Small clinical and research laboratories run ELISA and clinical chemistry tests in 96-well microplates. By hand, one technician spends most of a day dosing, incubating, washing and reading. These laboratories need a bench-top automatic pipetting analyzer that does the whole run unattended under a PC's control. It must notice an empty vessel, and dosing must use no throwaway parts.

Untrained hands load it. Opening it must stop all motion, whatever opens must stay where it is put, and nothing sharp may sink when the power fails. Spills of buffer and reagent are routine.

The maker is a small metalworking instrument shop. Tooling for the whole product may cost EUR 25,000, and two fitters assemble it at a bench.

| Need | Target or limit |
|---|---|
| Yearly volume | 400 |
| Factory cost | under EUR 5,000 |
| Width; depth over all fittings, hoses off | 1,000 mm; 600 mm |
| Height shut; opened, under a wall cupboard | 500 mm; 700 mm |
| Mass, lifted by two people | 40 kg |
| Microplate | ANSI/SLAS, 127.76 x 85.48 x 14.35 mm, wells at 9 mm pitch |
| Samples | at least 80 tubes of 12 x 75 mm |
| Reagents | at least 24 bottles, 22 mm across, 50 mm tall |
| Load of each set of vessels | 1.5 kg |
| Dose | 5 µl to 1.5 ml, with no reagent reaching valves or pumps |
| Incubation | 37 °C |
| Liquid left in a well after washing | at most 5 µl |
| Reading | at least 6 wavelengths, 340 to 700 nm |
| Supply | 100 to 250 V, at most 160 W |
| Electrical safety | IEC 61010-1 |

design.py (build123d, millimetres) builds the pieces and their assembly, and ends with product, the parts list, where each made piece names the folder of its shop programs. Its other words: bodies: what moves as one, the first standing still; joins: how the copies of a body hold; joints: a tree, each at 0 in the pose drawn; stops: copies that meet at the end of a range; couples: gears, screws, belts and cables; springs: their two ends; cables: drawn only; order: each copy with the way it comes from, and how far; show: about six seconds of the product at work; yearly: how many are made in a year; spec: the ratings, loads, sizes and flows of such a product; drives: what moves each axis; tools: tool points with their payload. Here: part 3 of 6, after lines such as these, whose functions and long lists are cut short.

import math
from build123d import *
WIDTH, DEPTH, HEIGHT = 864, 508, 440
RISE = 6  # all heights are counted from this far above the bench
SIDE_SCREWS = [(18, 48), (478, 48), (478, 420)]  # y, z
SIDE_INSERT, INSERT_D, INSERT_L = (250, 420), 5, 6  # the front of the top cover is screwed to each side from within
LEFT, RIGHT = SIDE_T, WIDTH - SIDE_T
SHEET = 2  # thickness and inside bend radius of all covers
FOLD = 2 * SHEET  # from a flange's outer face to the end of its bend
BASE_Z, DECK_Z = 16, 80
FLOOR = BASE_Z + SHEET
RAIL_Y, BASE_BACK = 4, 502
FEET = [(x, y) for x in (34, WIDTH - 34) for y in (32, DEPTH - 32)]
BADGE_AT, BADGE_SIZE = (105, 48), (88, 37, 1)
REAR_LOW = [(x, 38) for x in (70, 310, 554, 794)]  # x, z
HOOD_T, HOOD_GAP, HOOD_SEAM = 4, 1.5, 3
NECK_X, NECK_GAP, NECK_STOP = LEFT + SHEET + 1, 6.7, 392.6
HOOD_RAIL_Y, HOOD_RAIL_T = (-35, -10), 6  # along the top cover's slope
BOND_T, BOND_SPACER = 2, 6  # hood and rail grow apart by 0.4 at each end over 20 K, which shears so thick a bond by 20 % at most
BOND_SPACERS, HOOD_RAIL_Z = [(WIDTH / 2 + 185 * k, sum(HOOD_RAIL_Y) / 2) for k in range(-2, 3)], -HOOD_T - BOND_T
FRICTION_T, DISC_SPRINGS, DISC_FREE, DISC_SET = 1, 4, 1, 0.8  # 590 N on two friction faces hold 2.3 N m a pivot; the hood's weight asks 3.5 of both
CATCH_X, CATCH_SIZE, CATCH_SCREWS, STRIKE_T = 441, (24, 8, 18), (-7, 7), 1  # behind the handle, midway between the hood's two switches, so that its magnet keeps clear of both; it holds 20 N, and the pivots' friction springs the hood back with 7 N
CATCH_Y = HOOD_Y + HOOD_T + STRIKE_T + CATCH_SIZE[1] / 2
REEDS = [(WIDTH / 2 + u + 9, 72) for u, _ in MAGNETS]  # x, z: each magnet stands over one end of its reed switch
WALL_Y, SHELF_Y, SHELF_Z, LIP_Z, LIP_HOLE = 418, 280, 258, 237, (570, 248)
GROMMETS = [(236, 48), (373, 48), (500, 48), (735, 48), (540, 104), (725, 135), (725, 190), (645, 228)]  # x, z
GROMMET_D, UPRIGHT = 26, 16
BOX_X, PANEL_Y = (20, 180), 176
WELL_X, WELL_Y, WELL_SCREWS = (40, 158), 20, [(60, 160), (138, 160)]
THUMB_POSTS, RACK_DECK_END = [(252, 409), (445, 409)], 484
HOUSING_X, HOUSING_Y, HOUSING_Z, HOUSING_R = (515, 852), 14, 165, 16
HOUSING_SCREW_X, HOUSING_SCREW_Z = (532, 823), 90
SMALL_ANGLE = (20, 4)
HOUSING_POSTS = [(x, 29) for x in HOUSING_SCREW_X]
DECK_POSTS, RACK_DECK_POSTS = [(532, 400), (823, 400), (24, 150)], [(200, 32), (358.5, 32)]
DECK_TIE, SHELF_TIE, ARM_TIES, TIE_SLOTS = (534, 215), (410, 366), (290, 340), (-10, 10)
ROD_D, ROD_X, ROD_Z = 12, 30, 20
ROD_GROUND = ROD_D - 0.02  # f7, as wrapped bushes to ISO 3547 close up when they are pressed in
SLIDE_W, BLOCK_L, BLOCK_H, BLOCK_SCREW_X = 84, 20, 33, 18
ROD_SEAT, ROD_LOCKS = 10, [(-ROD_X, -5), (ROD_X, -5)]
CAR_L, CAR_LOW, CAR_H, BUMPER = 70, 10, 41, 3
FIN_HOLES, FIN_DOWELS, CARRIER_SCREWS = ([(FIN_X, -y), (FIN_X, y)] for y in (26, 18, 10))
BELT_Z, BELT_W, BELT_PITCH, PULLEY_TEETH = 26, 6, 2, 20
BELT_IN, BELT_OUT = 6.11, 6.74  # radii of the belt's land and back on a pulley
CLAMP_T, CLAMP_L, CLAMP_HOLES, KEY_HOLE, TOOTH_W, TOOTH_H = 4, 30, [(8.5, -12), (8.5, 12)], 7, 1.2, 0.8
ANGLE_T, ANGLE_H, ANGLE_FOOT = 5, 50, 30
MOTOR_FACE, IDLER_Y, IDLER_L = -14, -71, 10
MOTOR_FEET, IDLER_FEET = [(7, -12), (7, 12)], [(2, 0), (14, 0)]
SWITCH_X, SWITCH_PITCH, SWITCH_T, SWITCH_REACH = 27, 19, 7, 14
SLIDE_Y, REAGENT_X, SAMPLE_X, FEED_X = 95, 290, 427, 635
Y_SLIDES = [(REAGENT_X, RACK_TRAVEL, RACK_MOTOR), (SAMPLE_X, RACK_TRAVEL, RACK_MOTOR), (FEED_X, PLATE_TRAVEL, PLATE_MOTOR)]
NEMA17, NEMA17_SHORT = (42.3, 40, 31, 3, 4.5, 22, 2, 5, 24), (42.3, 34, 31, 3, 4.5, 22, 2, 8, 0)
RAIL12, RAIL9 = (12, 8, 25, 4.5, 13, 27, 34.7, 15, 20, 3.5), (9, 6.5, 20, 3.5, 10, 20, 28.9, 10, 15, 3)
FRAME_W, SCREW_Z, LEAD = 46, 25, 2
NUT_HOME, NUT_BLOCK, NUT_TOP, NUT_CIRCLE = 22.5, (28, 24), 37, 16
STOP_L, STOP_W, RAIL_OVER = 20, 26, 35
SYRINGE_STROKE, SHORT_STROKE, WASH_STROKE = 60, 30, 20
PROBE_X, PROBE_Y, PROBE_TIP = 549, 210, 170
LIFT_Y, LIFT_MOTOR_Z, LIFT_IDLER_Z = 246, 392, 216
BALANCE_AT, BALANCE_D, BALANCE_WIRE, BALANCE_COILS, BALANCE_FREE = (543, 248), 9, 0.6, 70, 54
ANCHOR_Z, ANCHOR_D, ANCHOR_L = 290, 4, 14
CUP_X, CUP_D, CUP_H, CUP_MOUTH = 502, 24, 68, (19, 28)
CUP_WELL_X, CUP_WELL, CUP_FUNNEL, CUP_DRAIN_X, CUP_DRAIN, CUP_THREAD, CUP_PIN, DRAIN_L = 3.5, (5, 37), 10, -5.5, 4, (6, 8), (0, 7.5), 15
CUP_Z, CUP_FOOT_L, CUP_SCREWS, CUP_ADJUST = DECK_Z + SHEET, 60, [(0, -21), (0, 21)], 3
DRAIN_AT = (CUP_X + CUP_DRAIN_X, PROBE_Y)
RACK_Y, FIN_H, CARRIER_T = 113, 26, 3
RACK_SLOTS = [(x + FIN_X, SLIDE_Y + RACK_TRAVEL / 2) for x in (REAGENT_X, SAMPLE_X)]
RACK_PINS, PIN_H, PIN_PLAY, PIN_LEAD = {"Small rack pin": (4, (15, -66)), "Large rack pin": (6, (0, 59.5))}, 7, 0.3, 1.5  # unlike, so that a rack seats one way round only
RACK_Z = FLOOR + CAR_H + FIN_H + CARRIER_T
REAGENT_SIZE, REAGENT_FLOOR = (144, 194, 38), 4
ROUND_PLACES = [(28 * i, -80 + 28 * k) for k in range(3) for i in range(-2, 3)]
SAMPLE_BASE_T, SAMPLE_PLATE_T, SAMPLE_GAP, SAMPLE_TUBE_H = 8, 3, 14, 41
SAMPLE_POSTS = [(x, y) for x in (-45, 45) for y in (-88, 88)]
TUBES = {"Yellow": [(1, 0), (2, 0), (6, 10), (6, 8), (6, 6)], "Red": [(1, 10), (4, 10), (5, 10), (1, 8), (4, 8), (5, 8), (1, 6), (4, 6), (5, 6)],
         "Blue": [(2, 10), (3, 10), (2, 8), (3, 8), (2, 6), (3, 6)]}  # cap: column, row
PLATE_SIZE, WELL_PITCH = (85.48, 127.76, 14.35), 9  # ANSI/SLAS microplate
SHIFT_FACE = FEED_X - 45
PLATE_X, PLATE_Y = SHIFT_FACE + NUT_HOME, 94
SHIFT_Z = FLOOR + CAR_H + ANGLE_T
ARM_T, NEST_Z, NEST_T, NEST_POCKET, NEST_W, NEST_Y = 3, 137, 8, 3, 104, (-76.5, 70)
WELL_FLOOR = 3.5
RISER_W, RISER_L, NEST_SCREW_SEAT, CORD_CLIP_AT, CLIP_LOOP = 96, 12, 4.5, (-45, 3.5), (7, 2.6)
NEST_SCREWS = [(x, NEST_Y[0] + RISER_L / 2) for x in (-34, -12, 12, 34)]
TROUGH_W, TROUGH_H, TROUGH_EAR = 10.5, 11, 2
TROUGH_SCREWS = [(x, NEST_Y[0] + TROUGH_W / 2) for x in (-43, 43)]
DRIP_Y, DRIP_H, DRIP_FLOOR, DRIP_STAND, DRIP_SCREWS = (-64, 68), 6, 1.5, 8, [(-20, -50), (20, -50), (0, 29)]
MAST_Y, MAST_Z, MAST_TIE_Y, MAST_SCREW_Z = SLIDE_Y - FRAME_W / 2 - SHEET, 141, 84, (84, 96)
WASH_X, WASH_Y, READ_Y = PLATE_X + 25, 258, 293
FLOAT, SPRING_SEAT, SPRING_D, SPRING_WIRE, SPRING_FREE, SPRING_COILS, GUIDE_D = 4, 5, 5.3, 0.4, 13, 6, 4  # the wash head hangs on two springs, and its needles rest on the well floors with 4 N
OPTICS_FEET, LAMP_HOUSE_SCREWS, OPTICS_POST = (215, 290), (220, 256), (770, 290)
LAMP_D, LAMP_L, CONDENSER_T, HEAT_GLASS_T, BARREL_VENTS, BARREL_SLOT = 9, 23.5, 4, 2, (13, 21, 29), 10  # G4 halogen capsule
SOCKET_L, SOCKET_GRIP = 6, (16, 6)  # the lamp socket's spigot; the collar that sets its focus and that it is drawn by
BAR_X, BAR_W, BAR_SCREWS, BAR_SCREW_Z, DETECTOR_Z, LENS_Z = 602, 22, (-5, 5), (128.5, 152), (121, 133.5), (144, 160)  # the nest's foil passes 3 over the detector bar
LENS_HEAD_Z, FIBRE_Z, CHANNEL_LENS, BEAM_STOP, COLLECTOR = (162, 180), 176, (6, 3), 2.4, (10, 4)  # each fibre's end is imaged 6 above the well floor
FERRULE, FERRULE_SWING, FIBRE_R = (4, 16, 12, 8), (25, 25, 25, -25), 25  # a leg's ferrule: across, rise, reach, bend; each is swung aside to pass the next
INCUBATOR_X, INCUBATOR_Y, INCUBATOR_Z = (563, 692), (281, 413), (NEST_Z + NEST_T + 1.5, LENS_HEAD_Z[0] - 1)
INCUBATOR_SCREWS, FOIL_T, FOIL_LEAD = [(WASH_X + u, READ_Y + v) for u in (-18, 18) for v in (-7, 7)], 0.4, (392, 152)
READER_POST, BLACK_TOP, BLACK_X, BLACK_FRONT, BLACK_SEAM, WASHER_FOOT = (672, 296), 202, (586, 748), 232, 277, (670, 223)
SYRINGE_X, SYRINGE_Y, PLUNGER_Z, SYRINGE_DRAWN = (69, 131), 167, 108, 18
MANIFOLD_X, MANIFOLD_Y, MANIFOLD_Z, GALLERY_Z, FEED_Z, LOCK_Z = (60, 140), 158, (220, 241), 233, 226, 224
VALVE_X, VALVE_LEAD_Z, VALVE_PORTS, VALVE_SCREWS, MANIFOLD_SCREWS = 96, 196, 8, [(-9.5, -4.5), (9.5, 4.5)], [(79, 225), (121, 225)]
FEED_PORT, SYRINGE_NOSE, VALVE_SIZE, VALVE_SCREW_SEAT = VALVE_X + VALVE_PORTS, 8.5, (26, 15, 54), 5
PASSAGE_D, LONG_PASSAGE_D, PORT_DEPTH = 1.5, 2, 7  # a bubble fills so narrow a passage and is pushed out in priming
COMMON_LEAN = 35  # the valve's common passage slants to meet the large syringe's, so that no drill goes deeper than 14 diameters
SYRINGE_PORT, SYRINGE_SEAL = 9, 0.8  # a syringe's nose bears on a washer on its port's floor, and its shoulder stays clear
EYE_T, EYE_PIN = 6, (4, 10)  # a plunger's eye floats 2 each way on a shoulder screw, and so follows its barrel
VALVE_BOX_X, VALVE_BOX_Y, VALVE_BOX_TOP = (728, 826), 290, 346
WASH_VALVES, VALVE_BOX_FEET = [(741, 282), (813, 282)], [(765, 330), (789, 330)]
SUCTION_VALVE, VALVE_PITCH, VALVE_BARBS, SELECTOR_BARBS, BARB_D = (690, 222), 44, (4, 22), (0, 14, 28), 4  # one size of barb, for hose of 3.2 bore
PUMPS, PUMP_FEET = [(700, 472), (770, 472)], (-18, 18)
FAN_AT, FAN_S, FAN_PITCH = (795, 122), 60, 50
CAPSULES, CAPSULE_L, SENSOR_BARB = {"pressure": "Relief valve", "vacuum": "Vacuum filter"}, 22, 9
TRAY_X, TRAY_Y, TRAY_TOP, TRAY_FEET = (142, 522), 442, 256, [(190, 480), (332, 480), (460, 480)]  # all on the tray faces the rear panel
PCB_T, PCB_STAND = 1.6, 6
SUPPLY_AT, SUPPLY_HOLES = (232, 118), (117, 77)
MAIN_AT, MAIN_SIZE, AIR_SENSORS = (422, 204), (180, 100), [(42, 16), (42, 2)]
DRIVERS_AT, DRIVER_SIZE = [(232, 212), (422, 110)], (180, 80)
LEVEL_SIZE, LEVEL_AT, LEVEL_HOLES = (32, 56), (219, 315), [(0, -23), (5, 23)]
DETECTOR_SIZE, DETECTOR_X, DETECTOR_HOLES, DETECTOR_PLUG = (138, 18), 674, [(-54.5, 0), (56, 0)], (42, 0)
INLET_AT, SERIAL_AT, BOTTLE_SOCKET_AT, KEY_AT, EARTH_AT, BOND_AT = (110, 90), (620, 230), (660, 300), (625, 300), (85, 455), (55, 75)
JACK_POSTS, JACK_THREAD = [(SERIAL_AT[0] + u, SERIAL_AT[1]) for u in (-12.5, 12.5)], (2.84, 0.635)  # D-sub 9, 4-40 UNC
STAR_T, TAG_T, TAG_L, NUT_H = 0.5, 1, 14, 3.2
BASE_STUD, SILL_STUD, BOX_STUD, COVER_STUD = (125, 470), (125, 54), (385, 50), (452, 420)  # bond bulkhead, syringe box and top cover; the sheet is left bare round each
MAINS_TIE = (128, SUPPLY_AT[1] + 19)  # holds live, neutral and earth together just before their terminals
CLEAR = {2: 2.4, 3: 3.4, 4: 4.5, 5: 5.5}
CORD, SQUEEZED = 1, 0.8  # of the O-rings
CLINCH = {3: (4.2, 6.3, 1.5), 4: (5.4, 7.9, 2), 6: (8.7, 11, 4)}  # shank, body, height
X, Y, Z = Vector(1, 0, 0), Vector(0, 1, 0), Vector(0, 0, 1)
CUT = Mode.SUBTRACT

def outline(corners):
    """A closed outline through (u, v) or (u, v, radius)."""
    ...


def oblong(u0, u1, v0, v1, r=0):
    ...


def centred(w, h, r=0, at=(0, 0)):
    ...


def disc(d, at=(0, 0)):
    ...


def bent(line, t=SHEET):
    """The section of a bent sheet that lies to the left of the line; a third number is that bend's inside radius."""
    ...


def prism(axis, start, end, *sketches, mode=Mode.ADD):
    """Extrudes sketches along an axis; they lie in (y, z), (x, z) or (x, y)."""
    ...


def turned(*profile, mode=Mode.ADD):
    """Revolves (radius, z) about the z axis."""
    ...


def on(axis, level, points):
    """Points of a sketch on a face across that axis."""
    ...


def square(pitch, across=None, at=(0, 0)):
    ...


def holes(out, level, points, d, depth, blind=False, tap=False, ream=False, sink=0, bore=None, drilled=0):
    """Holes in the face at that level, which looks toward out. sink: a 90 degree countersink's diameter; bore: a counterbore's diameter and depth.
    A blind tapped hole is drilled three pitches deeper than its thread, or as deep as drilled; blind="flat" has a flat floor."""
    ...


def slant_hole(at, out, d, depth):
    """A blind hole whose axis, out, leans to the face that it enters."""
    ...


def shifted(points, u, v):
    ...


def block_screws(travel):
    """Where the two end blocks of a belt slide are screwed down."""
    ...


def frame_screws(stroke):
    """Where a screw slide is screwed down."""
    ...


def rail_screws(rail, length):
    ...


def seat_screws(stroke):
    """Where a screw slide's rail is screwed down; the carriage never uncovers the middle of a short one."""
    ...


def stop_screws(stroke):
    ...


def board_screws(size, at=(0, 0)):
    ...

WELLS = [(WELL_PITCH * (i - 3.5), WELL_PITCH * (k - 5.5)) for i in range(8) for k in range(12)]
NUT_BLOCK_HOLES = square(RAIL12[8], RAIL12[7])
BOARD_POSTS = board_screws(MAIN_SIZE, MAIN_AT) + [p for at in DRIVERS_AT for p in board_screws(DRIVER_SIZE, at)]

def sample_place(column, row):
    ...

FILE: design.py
def make_diluter_manifold():
    """The valve's common port, the middle one, leads to the large syringe; the right one to the priming bottle; the left one past the small syringe to the probe.
    Fittings and plug seal on the flat floors of their ports, so no thread is wetted. The valve's two screws straddle its ports."""
    (x0, x1), (z0, z1) = MANIFOLD_X, MANIFOLD_Z
    slant, gallery = (GALLERY_Z - z0) / math.cos(math.radians(COMMON_LEAN)), (SYRINGE_Y, GALLERY_Z)
    ports = [(-X, x0, gallery, PASSAGE_D, VALVE_X - VALVE_PORTS), (X, x1, gallery, LONG_PASSAGE_D, VALVE_X + slant * math.sin(math.radians(COMMON_LEAN))),
             (-Y, MANIFOLD_Y, (FEED_PORT, FEED_Z), PASSAGE_D, SYRINGE_Y)]
    with BuildPart() as manifold:
        prism(Y, MANIFOLD_Y, PANEL_Y, oblong(x0, x1, z0, z1, 1))
        holes(-Z, z0, [(x, SYRINGE_Y) for x in SYRINGE_X], 6, 7.4, blind="flat", tap=True, drilled=SYRINGE_PORT)  # M6 flat-bottom ports
        holes(-Z, z0, [(x, SYRINGE_Y) for x in (*SYRINGE_X, VALVE_X - VALVE_PORTS)], PASSAGE_D, GALLERY_Z - z0, blind=True)
        slant_hole(Vector(VALVE_X, SYRINGE_Y, z0), (-Z).rotate(Axis.Y, COMMON_LEAN), PASSAGE_D, slant)
        holes(-Z, z0, [(FEED_PORT, SYRINGE_Y)], PASSAGE_D, FEED_Z - z0, blind=True)
        for out, level, at, d, end in ports:
            floor = level - sum(out) * PORT_DEPTH
            holes(out, level, [at], 5, 5.5, blind="flat", tap=True, drilled=PORT_DEPTH)
            holes(out, floor, [at], d, abs(floor - end), blind=True)
        holes(-Y, MANIFOLD_Y, [(x, LOCK_Z) for x in SYRINGE_X], 3, SYRINGE_Y - MANIFOLD_Y, tap=True)
        holes(Y, PANEL_Y, MANIFOLD_SCREWS, 3, 7, blind=True, tap=True)
        holes(Z, z1, shifted(VALVE_SCREWS, VALVE_X, SYRINGE_Y), CLEAR[2], z1 - z0, bore=(5.5, VALVE_SCREW_SEAT))
    return manifold.part

def make_valve_box():
    (x0, x1) = VALVE_BOX_X
    with BuildPart() as box:
        prism(X, x0, x1, bent([(345, VALVE_BOX_TOP), (VALVE_BOX_Y, VALVE_BOX_TOP), (VALVE_BOX_Y, SHELF_Z), (345, SHELF_Z)]))
        prism(Z, VALVE_BOX_TOP - SHEET, VALVE_BOX_TOP, oblong(x0, x1, VALVE_BOX_Y + 20, 345), mode=CUT)
        holes(-Y, VALVE_BOX_Y, WASH_VALVES + shifted(WASH_VALVES, 0, VALVE_PITCH), CLEAR[4], SHEET)
        holes(-Z, SHELF_Z, VALVE_BOX_FEET, CLEAR[4], SHEET)
    return box.part


# ================================================================ electrics
def make_electronics_tray():
    x, z = MAINS_TIE
    with BuildPart() as tray:
        prism(X, *TRAY_X, bent([(TRAY_Y - SHEET, TRAY_TOP), (TRAY_Y - SHEET, FLOOR), (TRAY_FEET[0][1] + 8, FLOOR)]))
        holes(-Z, FLOOR, TRAY_FEET, CLEAR[4], SHEET)
        prism(Y, TRAY_Y - SHEET, TRAY_Y, outline([(TRAY_X[0], z - 16), (TRAY_X[0], z + 16), (x - 7, z + 16, 3), (x - 7, z - 16, 3)]))
        prism(Y, TRAY_Y - SHEET, TRAY_Y, *[centred(5, 2.5, 1, (x, z + u)) for u in TIE_SLOTS], mode=CUT)
        holes(Y, TRAY_Y, BOARD_POSTS, 4.2, SHEET)
        holes(Y, TRAY_Y, GROMMETS[:3], GROMMET_D, SHEET)
        holes(Y, TRAY_Y, square(*SUPPLY_HOLES, SUPPLY_AT), CLEAR[3], SHEET)
    return tray.part


def board(size, screws):
    with BuildPart() as pcb:
        prism(Z, 0, PCB_T, centred(*size))
        holes(Z, PCB_T, screws, 3.2, PCB_T)
    return pcb.part


def make_main_board():
    return board(MAIN_SIZE, board_screws(MAIN_SIZE))


def make_driver_board():
    return board(DRIVER_SIZE, board_screws(DRIVER_SIZE))


def make_level_board():
    return board(LEVEL_SIZE, LEVEL_HOLES)


def make_detector_board():
    return board(DETECTOR_SIZE, DETECTOR_HOLES)


# ================================================================ bought pieces
def hexagon(across):
    return outline([(across / math.sqrt(3) * math.cos(k * math.pi / 3), across / math.sqrt(3) * math.sin(k * math.pi / 3)) for k in range(6)])


def make_screw(head, d, length):
    """ISO 7380 button, ISO 4762 cap, ISO 7045 pan, ISO 10642 countersunk and ISO 4026 set screws."""
    r, tip, key = d / 2, 0.12 * d, {2: 1.5, 3: 2, 4: 2.5, 5: 3, 6: 4}[d]
    rim, high = {"Button": (min(0.95 * d, 5.25), 0.55 * d), "Cap": ({2: 1.9, 3: 2.75, 4: 3.5}.get(d), d), "Pan": ({3: 2.8, 4: 4}.get(d), {3: 2.4, 4: 3.1}.get(d)), "Countersunk": (1.12 * d, 0), "Set": (r, 0)}[head]
    top = {"Button": [(r, 0), (rim, 0), (rim, 0.2 * high), (0.7 * rim, 0.75 * high), (0.42 * rim, high)], "Cap": [(r, 0), (rim, 0), (rim, high - 0.3), (rim - 0.3, high)],
           "Pan": [(r, 0), (rim, 0), (rim, 0.45 * high), (0.6 * rim, high)], "Countersunk": [(r, r - rim), (rim, 0)], "Set": [(r, 0)]}[head]
    with BuildPart() as screw:
        turned((0, -length), (r - tip, -length), (r, tip - length), *top, (0, high))
        if head == "Pan":
            prism(Z, high, 0.4 * high, centred(d, 0.22 * d), centred(0.22 * d, d), mode=CUT)
        else:
            prism(Z, high, high - 0.4 * d, hexagon(d / 2 if head == "Set" else key), mode=CUT)
    return screw.part


def make_nut(d, across, high):
    with BuildPart() as nut:
        prism(Z, 0, high, hexagon(across))
        Hole(d / 2)
    return nut.part


def make_ring(d, bore, length):
    with BuildPart() as ring:
        turned((bore / 2, 0), (d / 2, 0), (d / 2, length), (bore / 2, length))
    return ring.part


def make_pin(d, length, edge=0.3):
    with BuildPart() as pin:
        turned((0, 0), (d / 2 - edge, 0), (d / 2, edge), (d / 2, length - edge), (d / 2 - edge, length), (0, length))
    return pin.part


def make_grooved_pin(d, length):
    """ISO 8745; the raised ridges of its grooved half are drawn as a slightly larger round."""
    r, ridge = d / 2, d / 2 + 0.045
    with BuildPart() as pin:
        turned((0, 0), (r - 0.3, 0), (ridge, 0.4), (ridge, length / 2 - 0.2), (r, length / 2), (r, length - 0.3), (r - 0.3, length), (0, length))
    return pin.part


def make_rack_pin(d):
    """z = 0 is its shoulder; the shank is drawn over its knurl."""
    with BuildPart() as pin:
        turned((0, -CARRIER_T), (1.3, -CARRIER_T), (1.54, 0.4 - CARRIER_T), (1.54, 0), (d / 2, 0), (d / 2, PIN_H / 2), (d / 2 - 1.5, PIN_H), (0, PIN_H))
    return pin.part


def make_shoulder_screw():
    d, length = EYE_PIN
    with BuildPart() as screw:
        turned((0, -7), (1.2, -7), (1.5, -6.7), (1.5, -1.5), (1.1, -1.5), (1.1, 0), (d / 2 - 0.01, 0), (d / 2 - 0.01, length), (3.5, length), (3.5, length + 2.7), (3.2, length + 3), (0, length + 3))
        prism(Z, length + 1.5, length + 3, hexagon(2), mode=CUT)
    return screw.part


def make_spring_anchor():
    r, groove = ANCHOR_D / 2, BALANCE_AT[1] - LIFT_Y + BELT_OUT
    with BuildPart() as anchor:
        turned((0, -6), (1.2, -6), (1.5, -5.7), (1.5, 0), (r, 0), (r, groove - 1), (r - 0.8, groove), (r, groove + 1), (r, ANCHOR_L), (0, ANCHOR_L))
        prism(Z, 0, 3, hexagon(5))
    return anchor.part


def make_earth_tag():
    with BuildPart() as tag:
        prism(Z, 0, TAG_T, disc(8), oblong(0, TAG_L - 5, -1.7, 1.7))
        prism(X, TAG_L - 6, TAG_L, disc(3.6, (0, 1.8)))
        prism(Z, 0, TAG_T, disc(4.3), mode=CUT)
    return tag.part


def make_cord_clip():
    with BuildPart() as clip:
        prism(X, -3.5, 3.5, oblong(-3.5, CLIP_LOOP[0], 0, 1), disc(5.2, CLIP_LOOP))
        prism(X, -3.5, 3.5, disc(3.2, CLIP_LOOP), mode=CUT)
        prism(Z, 0, 1, disc(3.2), mode=CUT)
    return clip.part


def make_o_ring(bore):
    with BuildPart() as ring:
        Torus(bore / 2 + CORD / 2, CORD / 2)
    return ring.part


def make_cable_tie(high=5.6):
    """Round the web between two slots and the cables above it; without its head."""
    with BuildPart() as tie:
        prism(Y, -1.25, 1.25, oblong(-10.6, 10.6, -SHEET - 1, high + 1, 1.2))
        prism(Y, -1.25, 1.25, oblong(-9.6, 9.6, -SHEET, high, 0.2), mode=CUT)
    return tie.part


def make_clinch_nut(d):
    shank, body, high = CLINCH[d]
    with BuildPart() as nut:
        turned((d / 2, -0.9), (shank / 2, -0.9), (shank / 2, 0), (body / 2, 0), (body / 2, high), (d / 2, high))
    return nut.part


def make_insert():
    with BuildPart() as insert:
        turned((2, -INSERT_L), (INSERT_D / 2, -INSERT_L), (INSERT_D / 2, 0), (2, 0))
    return insert.part


def make_post(length):
    with BuildPart() as post:
        prism(Z, 0, length, hexagon(7))
        prism(Z, 0, 10, disc(4), mode=CUT)
        prism(Z, length - 10, length, disc(4), mode=CUT)
    return post.part


def make_cover_post():
    length = BLACK_TOP - SHEET - LENS_HEAD_Z[1]
    with BuildPart() as post:
        prism(Z, 0, length, hexagon(5.5))
        prism(Z, -6, 0, disc(3))
        prism(Z, length - 8, length, disc(3), mode=CUT)
    return post.part


def make_thumb_screw(d, length, head, high, shoulder=0):
    with BuildPart() as screw:
        prism(Z, -length, 0, disc(d))
        if shoulder:
            prism(Z, 0, shoulder, disc(GUIDE_D))
        prism(Z, shoulder, shoulder + high, outline([((head / 2 - 0.3 * (k % 2)) * math.cos(k * math.pi / 20), (head / 2 - 0.3 * (k % 2)) * math.sin(k * math.pi / 20)) for k in range(40)]))
    return screw.part


def make_foot():
    with BuildPart() as foot:
        turned((2.2, 0), (12.5, 0), (12.5, -BASE_Z - RISE, 7), (5, -BASE_Z - RISE), (5, -4), (2.2, -4))
    return foot.part


def make_bumper(d, high):
    with BuildPart() as bumper:
        turned((0, 0), (0, -high), (d / 2 - 0.8, -high), (d / 2, 0))
    return bumper.part


def make_grommet(hole, bore):
    r, inner = hole / 2, bore / 2
    with BuildPart() as grommet:
        turned((inner, -1.5, 0.5), (r - 0.2, -1.5), (r + 0.8, -0.5), (r + 0.8, 0), (r, 0), (r, SHEET), (r + 2, SHEET), (r + 2, SHEET + 2, 1), (inner, SHEET + 2, 0.8))
    return grommet.part


def make_motor(size):
    """The flange's face is z = 0; the keyed socket for its lead is at -y."""
    side, length, pitch, screw, deep, pilot, high, shaft, _ = size
    cut = side / 9
    body = lambda c: outline([(s * u, s * v) for s in (1, -1) for u, v in ((side / 2, c - side / 2), (side / 2, side / 2 - c), (side / 2 - c, side / 2), (c - side / 2, side / 2))])
    with BuildPart() as motor:
        prism(Z, -length, 0, body(1.5 * cut))
        prism(Z, -0.2 * length, 0, body(cut))
        prism(Z, -length, -0.78 * length, body(cut))
        prism(Z, 0, high, disc(pilot))
        prism(Z, -length + 2, -length + 8, oblong(-6, 6, -side / 2 - 4, -side / 2))
        prism(Z, high, -length + 4, disc(shaft + 0.1), mode=CUT)
        prism(Z, 0, -deep, *[disc(screw, p) for p in square(pitch)], mode=CUT)
    return motor.part


def make_motor_shaft(size, flat=True):
    d, length = size[7:]
    with BuildPart() as shaft:
        turned((0, 4.1 - size[1]), (d / 2, 4.1 - size[1]), (d / 2, length - 0.3), (d / 2 - 0.3, length), (0, length))
        if flat:
            prism(Z, length - 15, length, oblong(-d, d, d / 2 - 0.5, d), mode=CUT)
    return shaft.part


def make_lead_screw(stroke):
    return make_motor_shaft((*NEMA17_SHORT[:8], stroke + 40), flat=False)


def make_lead_nut():
    with BuildPart() as nut:
        turned((4, -3.5), (11, -3.5), (11, 0), (5.1, 0), (5.1, 11.5), (4, 11.5))
        prism(Z, -3.5, 0, *[disc(3.5, (u * NUT_CIRCLE / 2, v * NUT_CIRCLE / 2)) for u, v in ((1, 0), (-1, 0), (0, 1), (0, -1))], mode=CUT)
    return nut.part


def make_rail(rail, length):
    w, h, _, sink = rail[:4]
    half = [(w / 2, 0), (w / 2, 0.45 * h), (w / 2 - 0.9, 0.62 * h), (w / 2, 0.8 * h), (w / 2, h)]
    with BuildPart() as bar:
        prism(Y, -length / 2, length / 2, outline(half + [(-u, v) for u, v in half[::-1]]))
        holes(Z, h, rail_screws(rail, length), 3.5, h, bore=(6, sink))
    return bar.part


def make_rail_carriage(rail):
    w, h, _, _, top, wide, length, along, across, deep = rail
    with BuildPart() as carriage:
        prism(Z, top / 4.5, top, centred(wide, 0.63 * length))
        prism(Z, top / 4.5, top - 0.5, centred(wide - 0.8, length))
        prism(Z, 0, h + 0.03, centred(w + 0.06, length), mode=CUT)
        half = [(w / 2 + 0.5, 0.45 * h), (w / 2 + 0.03, 0.45 * h), (w / 2 - 0.85, 0.62 * h), (w / 2 + 0.03, 0.8 * h), (w / 2 + 0.5, 0.8 * h)]
        prism(Y, -length / 2, length / 2, outline(half), outline([(-u, v) for u, v in half]))  # its ball tracks
        prism(Z, top, top - deep, *[disc(3, p) for p in square(across, along)], mode=CUT)
    return carriage.part


def make_pulley():
    """GT2, the middle of its teeth on z = 0, the hub above."""
    with BuildPart() as pulley:
        turned((2.5, -4.5), (8, -4.5), (8, -3.5), (BELT_IN, -3.5), (BELT_IN, 3.5), (8, 3.5), (8, 11.5), (2.5, 11.5))
        prism(Z, -3.5, 3.5, *[Rot(0, 0, 360 * k / PULLEY_TEETH) * oblong(BELT_IN - 0.75, BELT_IN + 1, -0.6, 0.6) for k in range(PULLEY_TEETH)], mode=CUT)
        prism(Y, 0, 9, disc(3, (0, 8)), mode=CUT)
    return pulley.part


def make_idler():
    with BuildPart() as idler:
        turned((4.03, -4.25), (9, -4.25), (9, -3.4), (BELT_IN, -3.4), (BELT_IN, 3.4), (9, 3.4), (9, 4.25), (4.03, 4.25), (4.03, 1), (4.6, 1), (4.6, -1), (4.03, -1))
    return idler.part


def make_idler_race():
    half = IDLER_L / 2
    with BuildPart() as race:
        turned((2.55, -half), (4, -half), (4, -0.95), (4.55, -0.95), (4.55, 0.95), (4, 0.95), (4, half), (2.55, half))
    return race.part


def make_belt(centres):
    with BuildPart() as belt:  # drawn to the roots of its teeth
        prism(Z, -BELT_W / 2, BELT_W / 2, oblong(-BELT_OUT, centres + BELT_OUT, -BELT_OUT, BELT_OUT, BELT_OUT))
        prism(Z, -BELT_W / 2, BELT_W / 2, oblong(-BELT_IN, centres + BELT_IN, -BELT_IN, BELT_IN, BELT_IN), mode=CUT)
    return belt.part


def make_home_switch():
    with BuildPart() as switch:
        prism(Z, 0, SWITCH_T, oblong(-6.5, 6.5, -8, SWITCH_REACH))
        prism(Z, 0, 3, centred(25.4, 7, 2))
        prism(Z, 0, SWITCH_T, oblong(-2.5, 2.5, 5, SWITCH_REACH), disc(3.2, (-SWITCH_PITCH / 2, 0)), disc(3.2, (SWITCH_PITCH / 2, 0)), mode=CUT)
    return switch.part


def make_catch():
    with BuildPart() as catch:
        prism(Z, 0, CATCH_SIZE[2], centred(*CATCH_SIZE[:2], 1))
        prism(Z, 0, 6, *[disc(3, (u, 0)) for u in CATCH_SCREWS], mode=CUT)
    return catch.part


def make_hood_bond():
    with BuildPart() as bond:
        prism(Z, HOOD_RAIL_Z, -HOOD_T, oblong(NECK_X, WIDTH - NECK_X, *HOOD_RAIL_Y))
        prism(Z, HOOD_RAIL_Z, -HOOD_T, *[disc(BOND_SPACER, p) for p in BOND_SPACERS], mode=CUT)
    return bond.part


def make_disc_spring():
    with BuildPart() as spring:  # drawn unloaded
        turned((6.25, 0), (6.25, 0.7), (3.1, DISC_FREE), (3.1, DISC_FREE - 0.7))
    return spring.part


def make_barrel(outside, bore):
    """A syringe's glass barrel; z = 0 is the shoulder of its spigot."""
    with BuildPart() as barrel:
        turned((bore / 2, -86), (outside / 2, -86), (outside / 2, -18), (0.4, -18), (bore / 2, -18.5))
    return barrel.part


def make_syringe_head(outside):
    with BuildPart() as head:
        turned((0.4, -18), (outside / 2 + 1, -18), (outside / 2 + 1, -14), (outside / 2 + 0.5, -13), (outside / 2 + 0.5, 0), (3, 0), (3, 7), (2.4, 7), (2.4, SYRINGE_NOSE), (0.4, SYRINGE_NOSE))
    return head.part


def make_plunger(rod, tip):
    """The origin is the middle of its eye."""
    with BuildPart() as plunger:
        turned((0, 3), (rod / 2, 3), (rod / 2, 68), (tip / 2, 68.5), (tip / 2, 73.5), (0, 73.5))
        prism(Y, -EYE_T / 2, EYE_T / 2, disc(9))
        prism(Y, -EYE_T / 2, EYE_T / 2, disc(EYE_PIN[0] + 0.02), mode=CUT)
    return plunger.part


def make_diluter_valve():
    with BuildPart() as valve:
        prism(Z, -VALVE_SIZE[2], 0, centred(*VALVE_SIZE[:2], 1))
        prism(Z, -5, 0, *[disc(2, p) for p in VALVE_SCREWS], mode=CUT)
        prism(Z, -3, 0, *[disc(PASSAGE_D, (k * VALVE_PORTS, 0)) for k in (-1, 0, 1)], mode=CUT)
    return valve.part


def make_fitting(bore, nose, proud=0):
    """Its nose reaches that far into the port; proud: how far its head stays off the port's face."""
    with BuildPart() as fitting:
        turned((bore / 2, -nose), (2, -nose), (2, -5), (2.5, -5), (2.5, proud), (4.5, proud), (4.5, 8), (2.5, 9), (2.5, 11), (bore / 2, 11))
    return fitting.part


def barb(start, end):
    """The outside of a hose barb, from its root to its mouth."""
    crest = end - math.copysign(3, end - start)
    return [(1.6, start), (1.6, crest), (BARB_D / 2, crest), (1.6, end)]


def make_drain_fitting():
    with BuildPart() as fitting:
        turned((0, -8), (3, -8), (3, 5), *barb(5, DRAIN_L), (0, DRAIN_L))
        prism(Z, 0, 5, hexagon(10))
        prism(Z, -8, DRAIN_L, disc(2.5), mode=CUT)
    return fitting.part


def make_plug():
    with BuildPart() as plug:
        turned((0, -PORT_DEPTH), (2, -PORT_DEPTH), (2, -5), (2.5, -5), (2.5, 1), (4.5, 1), (4.5, 5, 1), (0, 5))
    return plug.part


def make_hose_barb():
    with BuildPart() as barb:
        turned((0.8, -3.5), (1.5, -3.5), (1.5, 0), (3, 0), (3, 2), (0.8, 2))
        prism(Z, 2, 9, centred(6, 6, 1))
        prism(X, 3, 9, disc(BARB_D, (0, 6)))
        prism(Z, 0, 6.8, disc(1.6), mode=CUT)
        prism(X, 0, 9, disc(1.6, (0, 6)), mode=CUT)
    return barb.part


def make_port():
    with BuildPart() as port:
        turned((1.25, -18), *barb(-9, -18)[::-1], (4, -9), (4, 0), (7, 0), (7, 4), *barb(4, 14), (1.25, 14))
    return port.part


def make_capsule(d):
    """A filter or valve behind the rear panel: its neck is the port, and its back has barbs for the pump and for the sensor."""
    with BuildPart() as capsule:
        turned((0, -CAPSULE_L), *barb(-12, -CAPSULE_L)[::-1], (d / 2, -12, 1), (d / 2, 0, 1), (4, 0), (4, 8), *barb(8, 16), (0, 16))
        prism(Z, -CAPSULE_L, -12, disc(2, (0, -SENSOR_BARB)))
    return capsule.part


def make_wash_valve(barbs):
    with BuildPart() as valve:
        prism(Y, 0, 26, oblong(-11, 11, -8, VALVE_PITCH + 8, 2))
        prism(Y, 26, 34, *[disc(BARB_D, (0, z)) for z in barbs])
        prism(Y, 0, 6, *[disc(4, (0, z)) for z in (0, VALVE_PITCH)], mode=CUT)
    return valve.part


def make_pump():
    with BuildPart() as pump:
        prism(Z, 0, 32, centred(48, 40, 4))
        prism(Z, 32, 84, disc(30, (-7, 0)))
        prism(Z, 32, 42, disc(BARB_D, (17, -10)), disc(BARB_D, (17, 10)))
        prism(Z, 0, 8, *[disc(4, (u, 0)) for u in PUMP_FEET], mode=CUT)
    return pump.part


def make_fan():
    with BuildPart() as fan:
        prism(Z, 0, 15, centred(FAN_S, FAN_S, 4))
        prism(Z, 0, 15, disc(FAN_S - 3), *[disc(CLEAR[3], p) for p in square(FAN_PITCH)], mode=CUT)
        prism(Z, 1, 15, disc(25))
        prism(Z, 13, 15, centred(FAN_S - 1, 3), centred(3, FAN_S - 1))
        prism(Z, 3, 11, *[Rot(0, 0, 360 * k / 7) * outline([(11, -4), (26, -6), (26, 6), (11, 2)]) for k in range(7)])
    return fan.part


def make_power_supply():
    with BuildPart() as supply:
        prism(Z, 0, 30, oblong(-62.5, 79.5, -48.5, 48.5))
        prism(Z, 0, 16, oblong(-79.5, -62.5, -48.5, 48.5))
        prism(Z, 16, 22, *[centred(12, 1.5, 0, (-71, 9.5 * (k - 3.5))) for k in range(8)])
        prism(Z, 29, 30, *[centred(4, 70, 2, (12 * k - 45, 0)) for k in range(10)], mode=CUT)
        prism(Z, 0, 4.5, *[disc(3, p) for p in square(*SUPPLY_HOLES)], mode=CUT)
    return supply.part


def make_mains_inlet():
    with BuildPart() as inlet:
        prism(Z, 0, 3, centred(31, 51.5, 2))
        prism(Z, -24, 0, centred(27.3, 47.3, 1.5))
        prism(Y, -8, 8, *[outline([(s * 13.6, -SHEET), (s * 14.3, -SHEET), (s * 13.6, -9)]) for s in (-1, 1)])
        prism(Z, 3, 6, centred(20, 12, 1, (0, 14)))
        prism(Z, -32, -24, *[centred(0.8, 4.8, 0, (u, -13)) for u in (-7, 0, 7)])
        prism(Z, -13, 3, outline([(-12, -22, 2), (12, -22, 2), (12, -10), (7, -5), (-7, -5), (-12, -10)]), mode=CUT)
        prism(Z, -13, 0, *[centred(2, 4, 0, p) for p in ((-7, -15.5), (7, -15.5), (0, -11.5))])
    return inlet.part


def make_serial_socket():
    with BuildPart() as socket:
        prism(Z, 0, 1, centred(31, 12.5, 1))
        prism(Z, -5, 0, centred(19.3, 10.7, 2.5))
        prism(Z, -9, -5, centred(13, 4))
        prism(Z, 1, 7, outline([(-7, -4, 2), (7, -4, 2), (8.3, 4, 2), (-8.3, 4, 2)]))
        prism(Z, 0, 1, *[disc(3.1, (x - SERIAL_AT[0], 0)) for x, _ in JACK_POSTS], mode=CUT)
    return socket.part


def make_jack_post():
    with BuildPart() as post:
        prism(Z, 0, 4.8, hexagon(4.75))
        prism(Z, -6, 0, disc(JACK_THREAD[0]))
        prism(Z, 1, 4.8, disc(JACK_THREAD[0]), mode=CUT)
    return post.part


def make_key_switch():
    with BuildPart() as switch:
        turned((0, -20), (5, -20), (5, -12), (6, -12), (6, 0), (8, 0), (7, 3), (0, 3))
        prism(Z, -8, 3, centred(1.5, 6), mode=CUT)
    return switch.part


def make_round_socket():
    with BuildPart() as socket:
        turned((0, -12), (6, -12), (6, 0), (8, 0), (8, 2), (6, 2), (6, 7), (4.5, 7), (4.5, 0), (0, 0))
    return socket.part


def make_block(w, length, h, r=0):
    with BuildPart() as block:
        prism(Z, 0, h, centred(w, length, r))
    return block.part


def make_clip():
    with BuildPart() as clip:
        prism(Z, 0, 2, centred(10, 18, 2))
        prism(X, -4, 4, bent([(-6, 2), (-6, 9, 2), (6, 9)][::-1], 1.5))
    return clip.part


def make_nest_heater():
    with BuildPart() as foil:
        prism(Z, -FOIL_T, 0, outline([(-50, -60), (-40, -60), (-40, 57), (40, 57), (40, -60), (50, -60), (50, 67), (-50, 67)]))
    return foil.part


def make_roof_heater():
    (x0, x1), top, (y, z) = INCUBATOR_X, INCUBATOR_Z[1], FOIL_LEAD
    with BuildPart() as foil:
        prism(Z, top, top + FOIL_T, oblong(x0 + 6, x1 - 6, READ_Y + BAR_W / 2 + 2, INCUBATOR_Y[1] - 7))
        prism(Y, y - 6, y + 6, bent([(x1 - 10, top), (x1, top, FOLD), (x1, z - 3)], FOIL_T))
    return foil.part


def make_lamp():
    with BuildPart() as lamp:
        turned((0, 0), (3, 0), (3, 6), (LAMP_D / 2, 8), (LAMP_D / 2, LAMP_L, 4), (0, LAMP_L))
    return lamp.part


def make_lamp_socket():
    with BuildPart() as socket:
        turned((0, 0), (5.7, 0), (6, 0.3), (6, SOCKET_L), (SOCKET_GRIP[0] / 2, SOCKET_L), (SOCKET_GRIP[0] / 2, SOCKET_L + SOCKET_GRIP[1], 0.8), (0, SOCKET_L + SOCKET_GRIP[1]))
    return socket.part


def make_fibre_outlet():
    d, rise, reach, r = FERRULE
    with BuildPart() as ferrule:
        with BuildLine(Plane.XZ):
            FilletPolyline((0, 0), (0, rise), (reach, rise), radius=r)
        with BuildSketch():
            Circle(d / 2)
        sweep()
    return ferrule.part


def make_bottle():
    with BuildPart() as bottle:
        for wall, mode in ((0, Mode.ADD), (1.5, CUT)):
            side, neck = 92 - 2 * wall, 38 - 2 * wall
            prism(Z, wall, 128, centred(side, side, 14 - wall), mode=mode)
            loft([Pos(0, 0, z) * centred(s, s, r) for z, s, r in ((128, side, 14 - wall), (146, side - 16, 20 - wall), (168, neck, neck / 2 - 0.5))], ruled=True, mode=mode)
            prism(Z, 168, 208, disc(neck), mode=mode)
        turned((18, 172), (23, 172), (23, 174), (18, 175))  # neck ring
    return bottle.part


def make_bottle_cap():
    with BuildPart() as cap:
        turned((19, -32), (22, -32), (22, 2, 3), (1.5, 2), (1.5, 0), (19, 0))
        for z in range(-31, -5, 5):  # ribs
            turned((21, z), (23, z, 0.8), (23, z + 2.5, 0.8), (21, z + 2.5))
    return cap.part


def make_vial():
    with BuildPart() as vial:
        turned((0, 0), (11, 0, 2), (11, 33, 3), (7, 37), (7, 50), (6, 50), (6, 36.5), (10, 32.5, 2), (10, 1, 1), (0, 1))
    return vial.part


def make_sample_tube():
    with BuildPart() as vessel:
        turned((0, 0), (5.25, 0), (5.25, SAMPLE_TUBE_H), (4.3, SAMPLE_TUBE_H), (4.3, 8), (1, 1), (0, 1))
    return vessel.part


def make_tube_cap():
    with BuildPart() as cap:
        turned((5.25, -6), (6.4, -6), (6.4, 1.5, 0.8), (2.5, 1.5), (2.5, 0), (5.25, 0))
    return cap.part


def make_microplate():
    w, length, h = PLATE_SIZE
    with BuildPart() as plate:
        prism(Z, 0, 2.4, centred(w, length, 3.2))
        prism(Z, 2.4, h, centred(w - 3, length - 3, 2))
        prism(Z, WELL_FLOOR, h, *[disc(6.6, p) for p in WELLS], mode=CUT)
    return plate.part


# ================================================================ where each copy stands, what it moves with, and when it goes in
PLACES, BODIES, JOINS, JOINTS, COUPLES, STOPS, SPRINGS, DRIVES, ORDER = {}, {"frame": []}, [], [], [], [], [], [], []
HERE = Location()


def seat(at, out=Z, x=None):
    """A place whose z axis is out."""
    return Location(Plane(origin=at, z_dir=out, x_dir=x if x is not None else X if abs(Vector(out).X) < 0.9 else Y))


def point(frame, *at):
    return (frame * Pos(*at)).position


def way(frame, axis):
    return (frame * Pos(axis)).position - frame.position


def numbers(vector):
    return [round(v, 3) + 0 for v in vector]


def lifted(x, y, z):
    return numbers((x, y, z + RISE))


def copy(piece, place=HERE, body="frame"):
    PLACES.setdefault(piece, []).append(place)
    name = f"{piece}-{len(PLACES[piece])}"
    BODIES.setdefault(body, []).append(name)
    return name


def put(steps, names, come=None, travel=40, **more):
    names = [names] if isinstance(names, str) else list(names)
    steps.append({"put": names, **({"from": numbers(come), "travel": travel} if come is not None else {}), **more})
    return names[0] if len(names) == 1 else names


def put_group(steps, name, inner, come, travel, **more):
    steps.append({"group": name, "steps": inner})
    put(steps, "@" + name, come, travel, **more)


def fit(steps, piece, out, level, points, body="frame", frame=HERE, to=None, how="press", travel=30):
    """Copies that stand on the face at that level and come in against out; to: the copy that they are joined to."""
    names = [copy(piece, frame * seat(p, out), body) for p in on(Vector(*map(abs, out)), level, points)]
    put(steps, names, way(frame, out), travel)
    JOINS.extend([name, to, how] for name in names if to)
    return names


def screws(steps, head, d, length, out, level, points, body="frame", frame=HERE):
    return fit(steps, f"{head} screw M{d}x{length}", out, level, points, body, frame, travel=length + 1)


def seal(names, to):
    """Threads that are locked and sealed with adhesive."""
    JOINS.extend([name, to, "glue"] for name in names)


def tie(steps, place, body="frame"):
    """A cable tie, closed to a ring through two slots."""
    put(steps, copy("Cable tie", place, body), in_place="tied")


def screw_down_rail(steps, rail, points, body, frame, carriage, at, aside):
    """The carriage stands at y = at, and is pushed aside for the screws that it covers."""
    covered = [p for p in points if abs(p[1] - at) < rail[6] / 2 + 3]
    screws(steps, "Cap", 3, 8, Z, rail[1] - rail[3], [p for p in points if p not in covered], body, frame)
    screws(steps, "Cap", 3, 8, Z, rail[1] - rail[3], covered, body, frame)
    steps[-1]["aside"] = {carriage: numbers(way(frame, Y) * aside)}


def clinch(steps, d, out, level, points, sheet, body="frame"):
    return fit(steps, f"Clinch nut M{d}", out, level, points, body, to=sheet, travel=4)


def joint(name, kind, parent, body, at, axis, **more):
    JOINTS.append({"name": name, "type": kind, "on": parent, "moves": body, "at": lifted(*at), "axis": numbers(axis), **more})


def stops(name, span, low, high):
    STOPS.extend({"joint": name, "at": at, "between": pair} for at, pair in zip(span, (low, high)))


def belt_drive(steps, name, parent, motor_kind, place, face):
    """A stepper with its shaft; place is the middle of the pulley's teeth, face the distance to the motor's flange."""
    rotor = name + " rotor"
    motor, shaft = copy(motor_kind + " motor", place * Pos(0, 0, -face), parent), copy(motor_kind + " shaft", place * Pos(0, 0, -face), rotor)
    put(steps, [motor, shaft], way(place, -Z), 30)
    joint(rotor, "hinge", parent, rotor, place.position, way(place, Z))
    return motor, shaft


def pulley_on(steps, name, place):
    pulley = put(steps, copy("Pulley", place, name + " rotor"), way(place, Z), 25)
    seal(screws(steps, "Set", 3, 6, Y, 8, [(0, 8)], name + " rotor", place), pulley)
    return pulley


def idler_on(steps, name, parent, place, bracket):
    idler = copy("Idler", place, name + " idler")
    put(steps, [copy("Idler race", place, parent), idler], way(place, Z), 15)
    seal(screws(steps, "Button", 5, 16, Z, IDLER_L / 2, [(0, 0)], parent, place), bracket)
    joint(name + " idler", "hinge", parent, name + " idler", place.position, way(place, Z))
    return idler


def belt_couples(name, pulley, idler, belt, clamp, sense):
    COUPLES.append({"follows": name + " rotor", "drive": name, "ratio": sense * 360 / (PULLEY_TEETH * BELT_PITCH), "between": [pulley, clamp], "belt": belt})
    COUPLES.append({"follows": name + " idler", "drive": name + " rotor", "between": [idler, pulley], "belt": belt})


def home_switch(steps, place, body, length=8):
    switch = put(steps, copy("Home switch", place, body), way(place, Z), 12)
    screws(steps, "Button", 3, length, Z, 3, [(s * SWITCH_PITCH / 2, 0) for s in (-1, 1)], body, place)
    return switch

def belt_slide(steps, name, body, frame, travel, motor_y, kind, under, speed, stand=0, socket=Y):
    """Rods, carriage, motor and belt on a plate that is under thick; stand: how far the carriage is from home."""
    up, along, car, gap = way(frame, Z), way(frame, Y), frame * Pos(0, stand, 0), CAR_L / 2 + BUMPER
    moving, guide, rear = [], [], []
    carriage = put(moving, copy("Carriage", car, body))
    for out in (-Y, Y):
        fit(moving, "Bush", out, out.Y * (CAR_L / 2 - 13), [(-ROD_X, ROD_Z), (ROD_X, ROD_Z)], body, car, carriage, travel=15)
    fit(moving, "Grooved pin 3x16", -Y, 7 - CAR_L / 2, [(SWITCH_X, BLOCK_H + SWITCH_T / 2)], body, car, carriage, travel=10)
    bumpers = []
    for inner, place in ((guide, frame * Pos(0, -gap, 0)), (rear, frame * Pos(0, travel + gap, 0) * Rot(0, 0, 180))):
        block = put(inner, copy("End block", place))
        bumpers.append(put(inner, copy("Bumper", place * seat((-17.5, 0, ROD_Z), -Y)), way(place, Y), 10))
        JOINS.append([bumpers[-1], block, "glue"])
    home_switch(guide, frame * Pos(SWITCH_X, 2 - gap - SWITCH_REACH, BLOCK_H), "frame")
    fit(guide, kind + " rod", Y, -gap - ROD_SEAT, [(-ROD_X, ROD_Z), (ROD_X, ROD_Z)], frame=frame, travel=15)
    put_group(guide, name + " carriage", moving, along, travel + 100 - stand)
    put_group(guide, name + " end", rear, along, 15)
    screws(guide, "Set", 4, 6, Z, ROD_Z + ROD_GROUND / 2 + 6, ROD_LOCKS, frame=place)
    put_group(steps, name + " guide", guide, up, 60)
    screws(steps, "Button", 4, 10 if under < 5 else 16, -Z, -under, block_screws(travel), frame=frame)
    drive, turn, place = [], [], frame * seat((0, motor_y, BELT_Z), X, X.cross(socket))
    put(drive, copy("Motor bracket", frame * Pos(0, motor_y, 0)))
    motor, shaft = belt_drive(drive, name, "frame", "Slide", place, -MOTOR_FACE)
    screws(drive, "Button", 3, 8, X, MOTOR_FACE + ANGLE_T, square(NEMA17[2], at=(motor_y, BELT_Z)), frame=frame)
    pulley = pulley_on(drive, name, place)
    put_group(steps, name + " drive", drive, up, 60)
    bracket = put(turn, copy("Idler bracket", frame * Pos(0, IDLER_Y, 0)))
    idler = idler_on(turn, name, "frame", frame * seat((0, IDLER_Y, BELT_Z), X), bracket)
    put_group(steps, name + " return", turn, up, 60)
    screws(steps, "Button", 4, 8 if under < 5 else 12, -Z, -under, shifted(MOTOR_FEET, 0, motor_y) + shifted(IDLER_FEET, 0, IDLER_Y), frame=frame)
    belt = put(steps, copy(kind + " belt", frame * seat((0, IDLER_Y, BELT_Z), X, Y)), in_place="threaded")
    clamp = put(steps, copy("Belt clamp", car * Pos(0, 0, BELT_Z + BELT_OUT), body), path=[numbers(v) for v in (up * -2, along * 55, way(frame, X) * 10, up * 40)])
    fit(steps, "Cap screw M3x10", -Z, BELT_Z + BELT_OUT - CLAMP_T, CLAMP_HOLES, body, car, travel=50)  # through the plate's two key holes
    span = [-stand, travel - stand]
    joint(name, "slide", "frame", body, point(car, 0, 0, ROD_Z), along, range=span)
    stops(name, span, [carriage, bumpers[0]], [carriage, bumpers[1]])
    belt_couples(name, pulley, idler, belt, clamp, -1)
    DRIVES.append({"joint": name, "by": [motor, shaft], "rated": 26, "peak": 51, "speed": speed})  # the belt's working pull; 0.37 N m at 1.2 A on radius 6.4


def screw_slide(steps, name, parent, body, frame, stroke, stand, socket):
    """Frame, lead screw motor, rail and nut block; stand: how far the block is from the motor's end. Gives the place of the block's top."""
    kind, drive = {SYRINGE_STROKE: ("Long", "Long"), SHORT_STROKE: ("Short", "Short"), WASH_STROKE: ("Wash", "Short")}[stroke]
    rail, rotor = stroke + RAIL_OVER, name + " rotor"
    up, along, car, face = way(frame, Z), way(frame, Y), frame * Pos(0, NUT_HOME + stand, 0), frame * seat((0, 0, SCREW_Z), Y, Y.cross(socket))
    base = put(steps, copy(kind + " frame", frame, parent))
    carriage, aside = copy(kind + " rail carriage", car, body), math.copysign(min(25, stroke), stroke / 2 - stand)
    put(steps, [copy(kind + " rail", frame * Pos(0, ANGLE_T + rail / 2, 0), parent), carriage], up, 60)
    screw_down_rail(steps, RAIL12, seat_screws(stroke), parent, frame, carriage, NUT_HOME + stand, aside)
    motor, screw = copy(drive + " screw motor", face, parent), copy(drive + " lead screw", face, rotor)
    put(steps, [motor, screw], -along, stroke + 55)
    screws(steps, "Countersunk", 3, 8, Y, ANGLE_T, square(NEMA17[2], at=(0, SCREW_Z)), parent, frame)
    if not stand:
        steps[-1]["aside"] = {carriage: numbers(along * aside)}
    inner = []
    block = put(inner, copy("Nut block", car, body))
    nut = put(inner, copy(drive + " lead nut", car * seat((0, -NUT_BLOCK[1] / 2, SCREW_Z), Y), body), -along, 15)
    screws(inner, "Button", 3, 8, -Y, -NUT_BLOCK[1] / 2 - 3.5, [(0, SCREW_Z + s * NUT_CIRCLE / 2) for s in (-1, 1)], body, car)
    fit(inner, "Grooved pin 3x20", Y, NUT_BLOCK[1] / 2 - 7.5, [(0, RAIL12[4] + SWITCH_T / 2)], body, car, block, travel=10)
    put_group(steps, name + " nut", inner, along, stroke + 45 - stand)
    end = put(steps, copy("Stop block", frame * Pos(0, ANGLE_T + rail, 0), parent), along, 30)
    switch = frame * Pos(0, ANGLE_T + rail + SWITCH_REACH, RAIL12[4]) * Rot(0, 0, 180)
    put(steps, copy("Home switch", switch, parent), along, 30)
    screws(steps, "Button", 3, 20, Z, RAIL12[4] + 3, stop_screws(stroke), parent, frame)
    span = [-stand, stroke - stand]
    joint(name, "slide", parent, body, point(car, 0, 0, RAIL12[1]), along, range=span)
    joint(rotor, "hinge", parent, rotor, face.position, along)
    stops(name, span, [carriage, base], [carriage, end])
    COUPLES.append({"follows": rotor, "drive": name, "ratio": -360 / LEAD, "between": [screw, nut], "unit": True})
    DRIVES.append({"joint": name, "by": [motor, screw], "rated": 120, "peak": 200, "speed": 20})
    return car * Pos(0, 0, NUT_TOP)


def on_nut_block(steps, top, body):
    screws(steps, "Button", 3, 30, Z, ARM_T, NUT_BLOCK_HOLES, body, top)


def earth_point(steps, sheet, place, *tiers):
    """A stud, and on it tiers of tags that point at the given angles. Each tier has a nut of its own on a serrated washer."""
    up, level = way(place, Z), SHEET
    JOINS.append([put(steps, copy("Earth stud", place), -up, 20), sheet, "press"])
    stack = [("Serrated washer", STAR_T, 0)]
    for angles in tiers:
        stack += [*[("Earth tag", TAG_T, angle) for angle in angles], ("Serrated washer", STAR_T, 0), ("Nut M4", NUT_H, 0)]
    for piece, high, angle in stack:
        put(steps, copy(piece, place * Pos(0, 0, level) * Rot(0, 0, angle)), up, 16)
        level += high


def build_chassis():
    base = put(ORDER, copy("Base"))
    clinch(ORDER, 4, Z, FLOOR, FEET, base)
    clinch(ORDER, 4, -Z, BASE_Z, TRAY_FEET, base)
    clinch(ORDER, 4, X, LEFT + SHEET, SIDE_SCREWS[:2], base)
    clinch(ORDER, 4, -X, RIGHT - SHEET, SIDE_SCREWS[:2], base)
    clinch(ORDER, 4, -Y, BASE_BACK - SHEET, REAR_LOW, base)
    put(ORDER, [copy("Foot", Pos(x, y, BASE_Z)) for x, y in FEET], -Z, 10)
    screws(ORDER, "Button", 4, 10, -Z, BASE_Z - 4, FEET)
    earth_point(ORDER, base, Pos(*EARTH_AT, BASE_Z), [0], [180, 90])  # the inlet's earth alone under the first nut; then the supply's and the rear panel's
    earth_point(ORDER, base, Pos(*BASE_STUD, BASE_Z), [180, -90])  # to the top cover and to the bulkhead
    for (x, travel, motor), name, body, kind, socket in zip(Y_SLIDES, ("reagent feed", "sample feed", "plate feed"), ("reagents", "samples", "plate carriage"), ("Rack", "Rack", "Plate"), (Y, Y, Z)):
        belt_slide(ORDER, name, body, Pos(x, SLIDE_Y, FLOOR), travel, motor, kind, SHEET, 200, socket=socket)
    well = []
    clinch(well, 4, Z, FLOOR + SHEET, WELL_SCREWS, put(well, copy("Bottle well")))
    put_group(ORDER, "bottle well", well, Z, 70)
    posts = THUMB_POSTS + HOUSING_POSTS + DECK_POSTS + [OPTICS_POST] + RACK_DECK_POSTS
    names = fit(ORDER, "Deck post", Z, FLOOR, posts)
    screws(ORDER, "Button", 4, 8, -Z, BASE_Z, WELL_SCREWS + posts)
    inner, cup_steps, low = [], [], DECK_Z - SHEET
    deck = put(inner, copy("Deck"))
    clinch(inner, 3, -Z, low, shifted(CUP_SCREWS, CUP_X, PROBE_Y), deck)
    cup = put(cup_steps, copy("Wash cup", Pos(CUP_X, PROBE_Y, CUP_Z)))
    fit(cup_steps, "Cup pin", -Z, DECK_Z + 6, shifted([CUP_PIN], CUP_X, PROBE_Y), to=cup, how="glue", travel=6)
    put(cup_steps, copy("Cup foot", Pos(CUP_X, PROBE_Y, DECK_Z)), -Z, 10)
    seal(fit(cup_steps, "Drain fitting", -Z, DECK_Z, [DRAIN_AT], travel=10), cup)  # with epoxy, which takes on PVC and doesn't craze the acrylic
    put_group(inner, "wash cup", cup_steps, Z, 20)
    screws(inner, "Button", 3, 8, Z, CUP_Z, shifted(CUP_SCREWS, CUP_X, PROBE_Y))
    fit(inner, "Hood catch", Z, DECK_Z, [(CATCH_X, CATCH_Y)])
    screws(inner, "Button", 3, 6, -Z, low, [(CATCH_X + u, CATCH_Y) for u in CATCH_SCREWS])
    fit(inner, "Badge", -Y, RAIL_Y, [BADGE_AT], to=deck, how="glue")
    fit(inner, "Hood switch", Y, RAIL_Y + SHEET, REEDS, to=deck, how="glue")
    put_group(ORDER, "deck", inner, Z, 70)
    tie(ORDER, Pos(*DECK_TIE, DECK_Z))
    for post, stud in zip(names[-len(RACK_DECK_POSTS):], screws(ORDER, "Set", 4, 8, Z, DECK_Z, RACK_DECK_POSTS)):
        seal([stud], post)
    inner = []
    fit(inner, "Slot lip", Z, DECK_Z, RACK_SLOTS, to=put(inner, copy("Rack deck")), how="glue")
    put_group(ORDER, "rack deck", inner, Z, 10)
    fit(ORDER, "Deck thumb screw", Z, DECK_Z, THUMB_POSTS)
    screws(ORDER, "Button", 4, 8, Z, DECK_Z, DECK_POSTS)
    put(ORDER, [copy("Housing bracket", Pos(x, HOUSING_Y + SHEET, DECK_Z)) for x in HOUSING_SCREW_X], Z)
    screws(ORDER, "Button", 4, 12, Z, DECK_Z + SMALL_ANGLE[1], HOUSING_POSTS)


def build_racks():
    for x, body in ((REAGENT_X, "reagents"), (SAMPLE_X, "samples")):
        inner, place = [], Pos(x, SLIDE_Y, FLOOR + CAR_H)
        fin = put(inner, copy("Rack fin", place, body))
        fit(inner, "Grooved pin 3x16", Z, FIN_H + CARRIER_T - 16, FIN_DOWELS, body, place, fin, travel=15)
        put_group(ORDER, body + " fin", inner, Z, 40)
        screws(ORDER, "Countersunk", 3, 30, Z, FIN_H, FIN_HOLES, body, place)
        inner, place = [], Pos(x, RACK_Y, RACK_Z)
        carrier = put(inner, copy("Rack carrier", place, body))
        for pin, (_, at) in RACK_PINS.items():
            fit(inner, pin, Z, 0, [at], body, place, carrier)
        put_group(ORDER, body + " carrier", inner, Z, 20)
        screws(ORDER, "Countersunk", 3, 8, Z, RACK_Z, shifted(CARRIER_SCREWS, x, SLIDE_Y), body)
        if body == "reagents":
            rack = put(ORDER, copy("Reagent rack", place, body), Z)
            fit(ORDER, "Reagent vial", Z, REAGENT_FLOOR, ROUND_PLACES[10:], body, place, rack, "rests", 40)
        else:
            inner, z = [], SAMPLE_BASE_T
            rack = put(inner, copy("Sample base", place, body))
            for _ in range(2):
                fit(inner, "Rack spacer", Z, z, SAMPLE_POSTS, body, place)
                put(inner, copy("Sample plate", place * Pos(0, 0, z + SAMPLE_GAP), body), Z)
                z += SAMPLE_GAP + SAMPLE_PLATE_T
            screws(inner, "Cap", 3, 40, Z, z, SAMPLE_POSTS, body, place)
            put_group(ORDER, "sample rack", inner, Z, 20)
            for colour, places in TUBES.items():
                for at in places:
                    spot = place * Pos(*sample_place(*at), SAMPLE_BASE_T)
                    JOINS.append([put(ORDER, [copy("Sample tube", spot, body), copy(colour + " cap", spot * Pos(0, 0, SAMPLE_TUBE_H), body)], Z, 45)[0], rack, "rests"])
        JOINS.append([rack, carrier, "rests"])


def build_plate_stage():
    frame, inner, arm = seat((SHIFT_FACE, SLIDE_Y, SHIFT_Z), Z, -Y), [], Pos(PLATE_X, PLATE_Y, SHIFT_Z + NUT_TOP)
    top = screw_slide(inner, "plate shift", "plate carriage", "nest", frame, SHORT_STROKE, 0, -X)
    put(inner, copy("Cable mast", body="plate carriage"), -Y)
    screws(inner, "Button", 3, 6, -Y, MAST_Y, [(SHIFT_FACE + ANGLE_T / 2, z) for z in MAST_SCREW_Z], "plate carriage")
    put_group(ORDER, "plate shift", inner, Z, 60)
    screws(ORDER, "Button", 4, 12, Z, 0, frame_screws(SHORT_STROKE), "plate carriage", frame)
    tie(ORDER, Pos(DECK_TIE[0], MAST_TIE_Y, MAST_Z), "plate carriage")
    put(ORDER, copy("Nest arm", arm, "nest"), Z)
    on_nut_block(ORDER, top, "nest")
    fit(ORDER, "Tray spacer", Z, ARM_T, DRIP_SCREWS, "nest", arm)
    fit(ORDER, "Drip tray", Z, ARM_T + DRIP_STAND, [(0, 0)], "nest", arm)
    screws(ORDER, "Countersunk", 3, 20, Z, ARM_T + DRIP_STAND + DRIP_H, DRIP_SCREWS, "nest", arm)
    fit(ORDER, "Nest riser", Z, ARM_T, [(0, 0)], "nest", arm)
    inner, place = [], Pos(PLATE_X, PLATE_Y, NEST_Z)
    nest = put(inner, copy("Nest", place, "nest"))
    JOINS.append([put(inner, copy("Nest heater", place, "nest"), -Z), nest, "glue"])
    fit(inner, "Cord clip", -X, -NEST_W / 2, [CORD_CLIP_AT], "nest", place)
    screws(inner, "Button", 3, 6, -X, -NEST_W / 2 - 1, [CORD_CLIP_AT], "nest", place)
    put_group(ORDER, "nest", inner, Z, 30)
    screws(ORDER, "Cap", 3, 40, Z, NEST_T - NEST_SCREW_SEAT, NEST_SCREWS, "nest", place)
    put(ORDER, copy("Priming trough", place * Pos(0, 0, NEST_T), "nest"), Z)
    screws(ORDER, "Button", 3, 8, Z, NEST_T + TROUGH_EAR, TROUGH_SCREWS, "nest", place)
    fit(ORDER, "Microplate", Z, NEST_T - NEST_POCKET, [(0, 0)], "nest", place, nest, "rests")
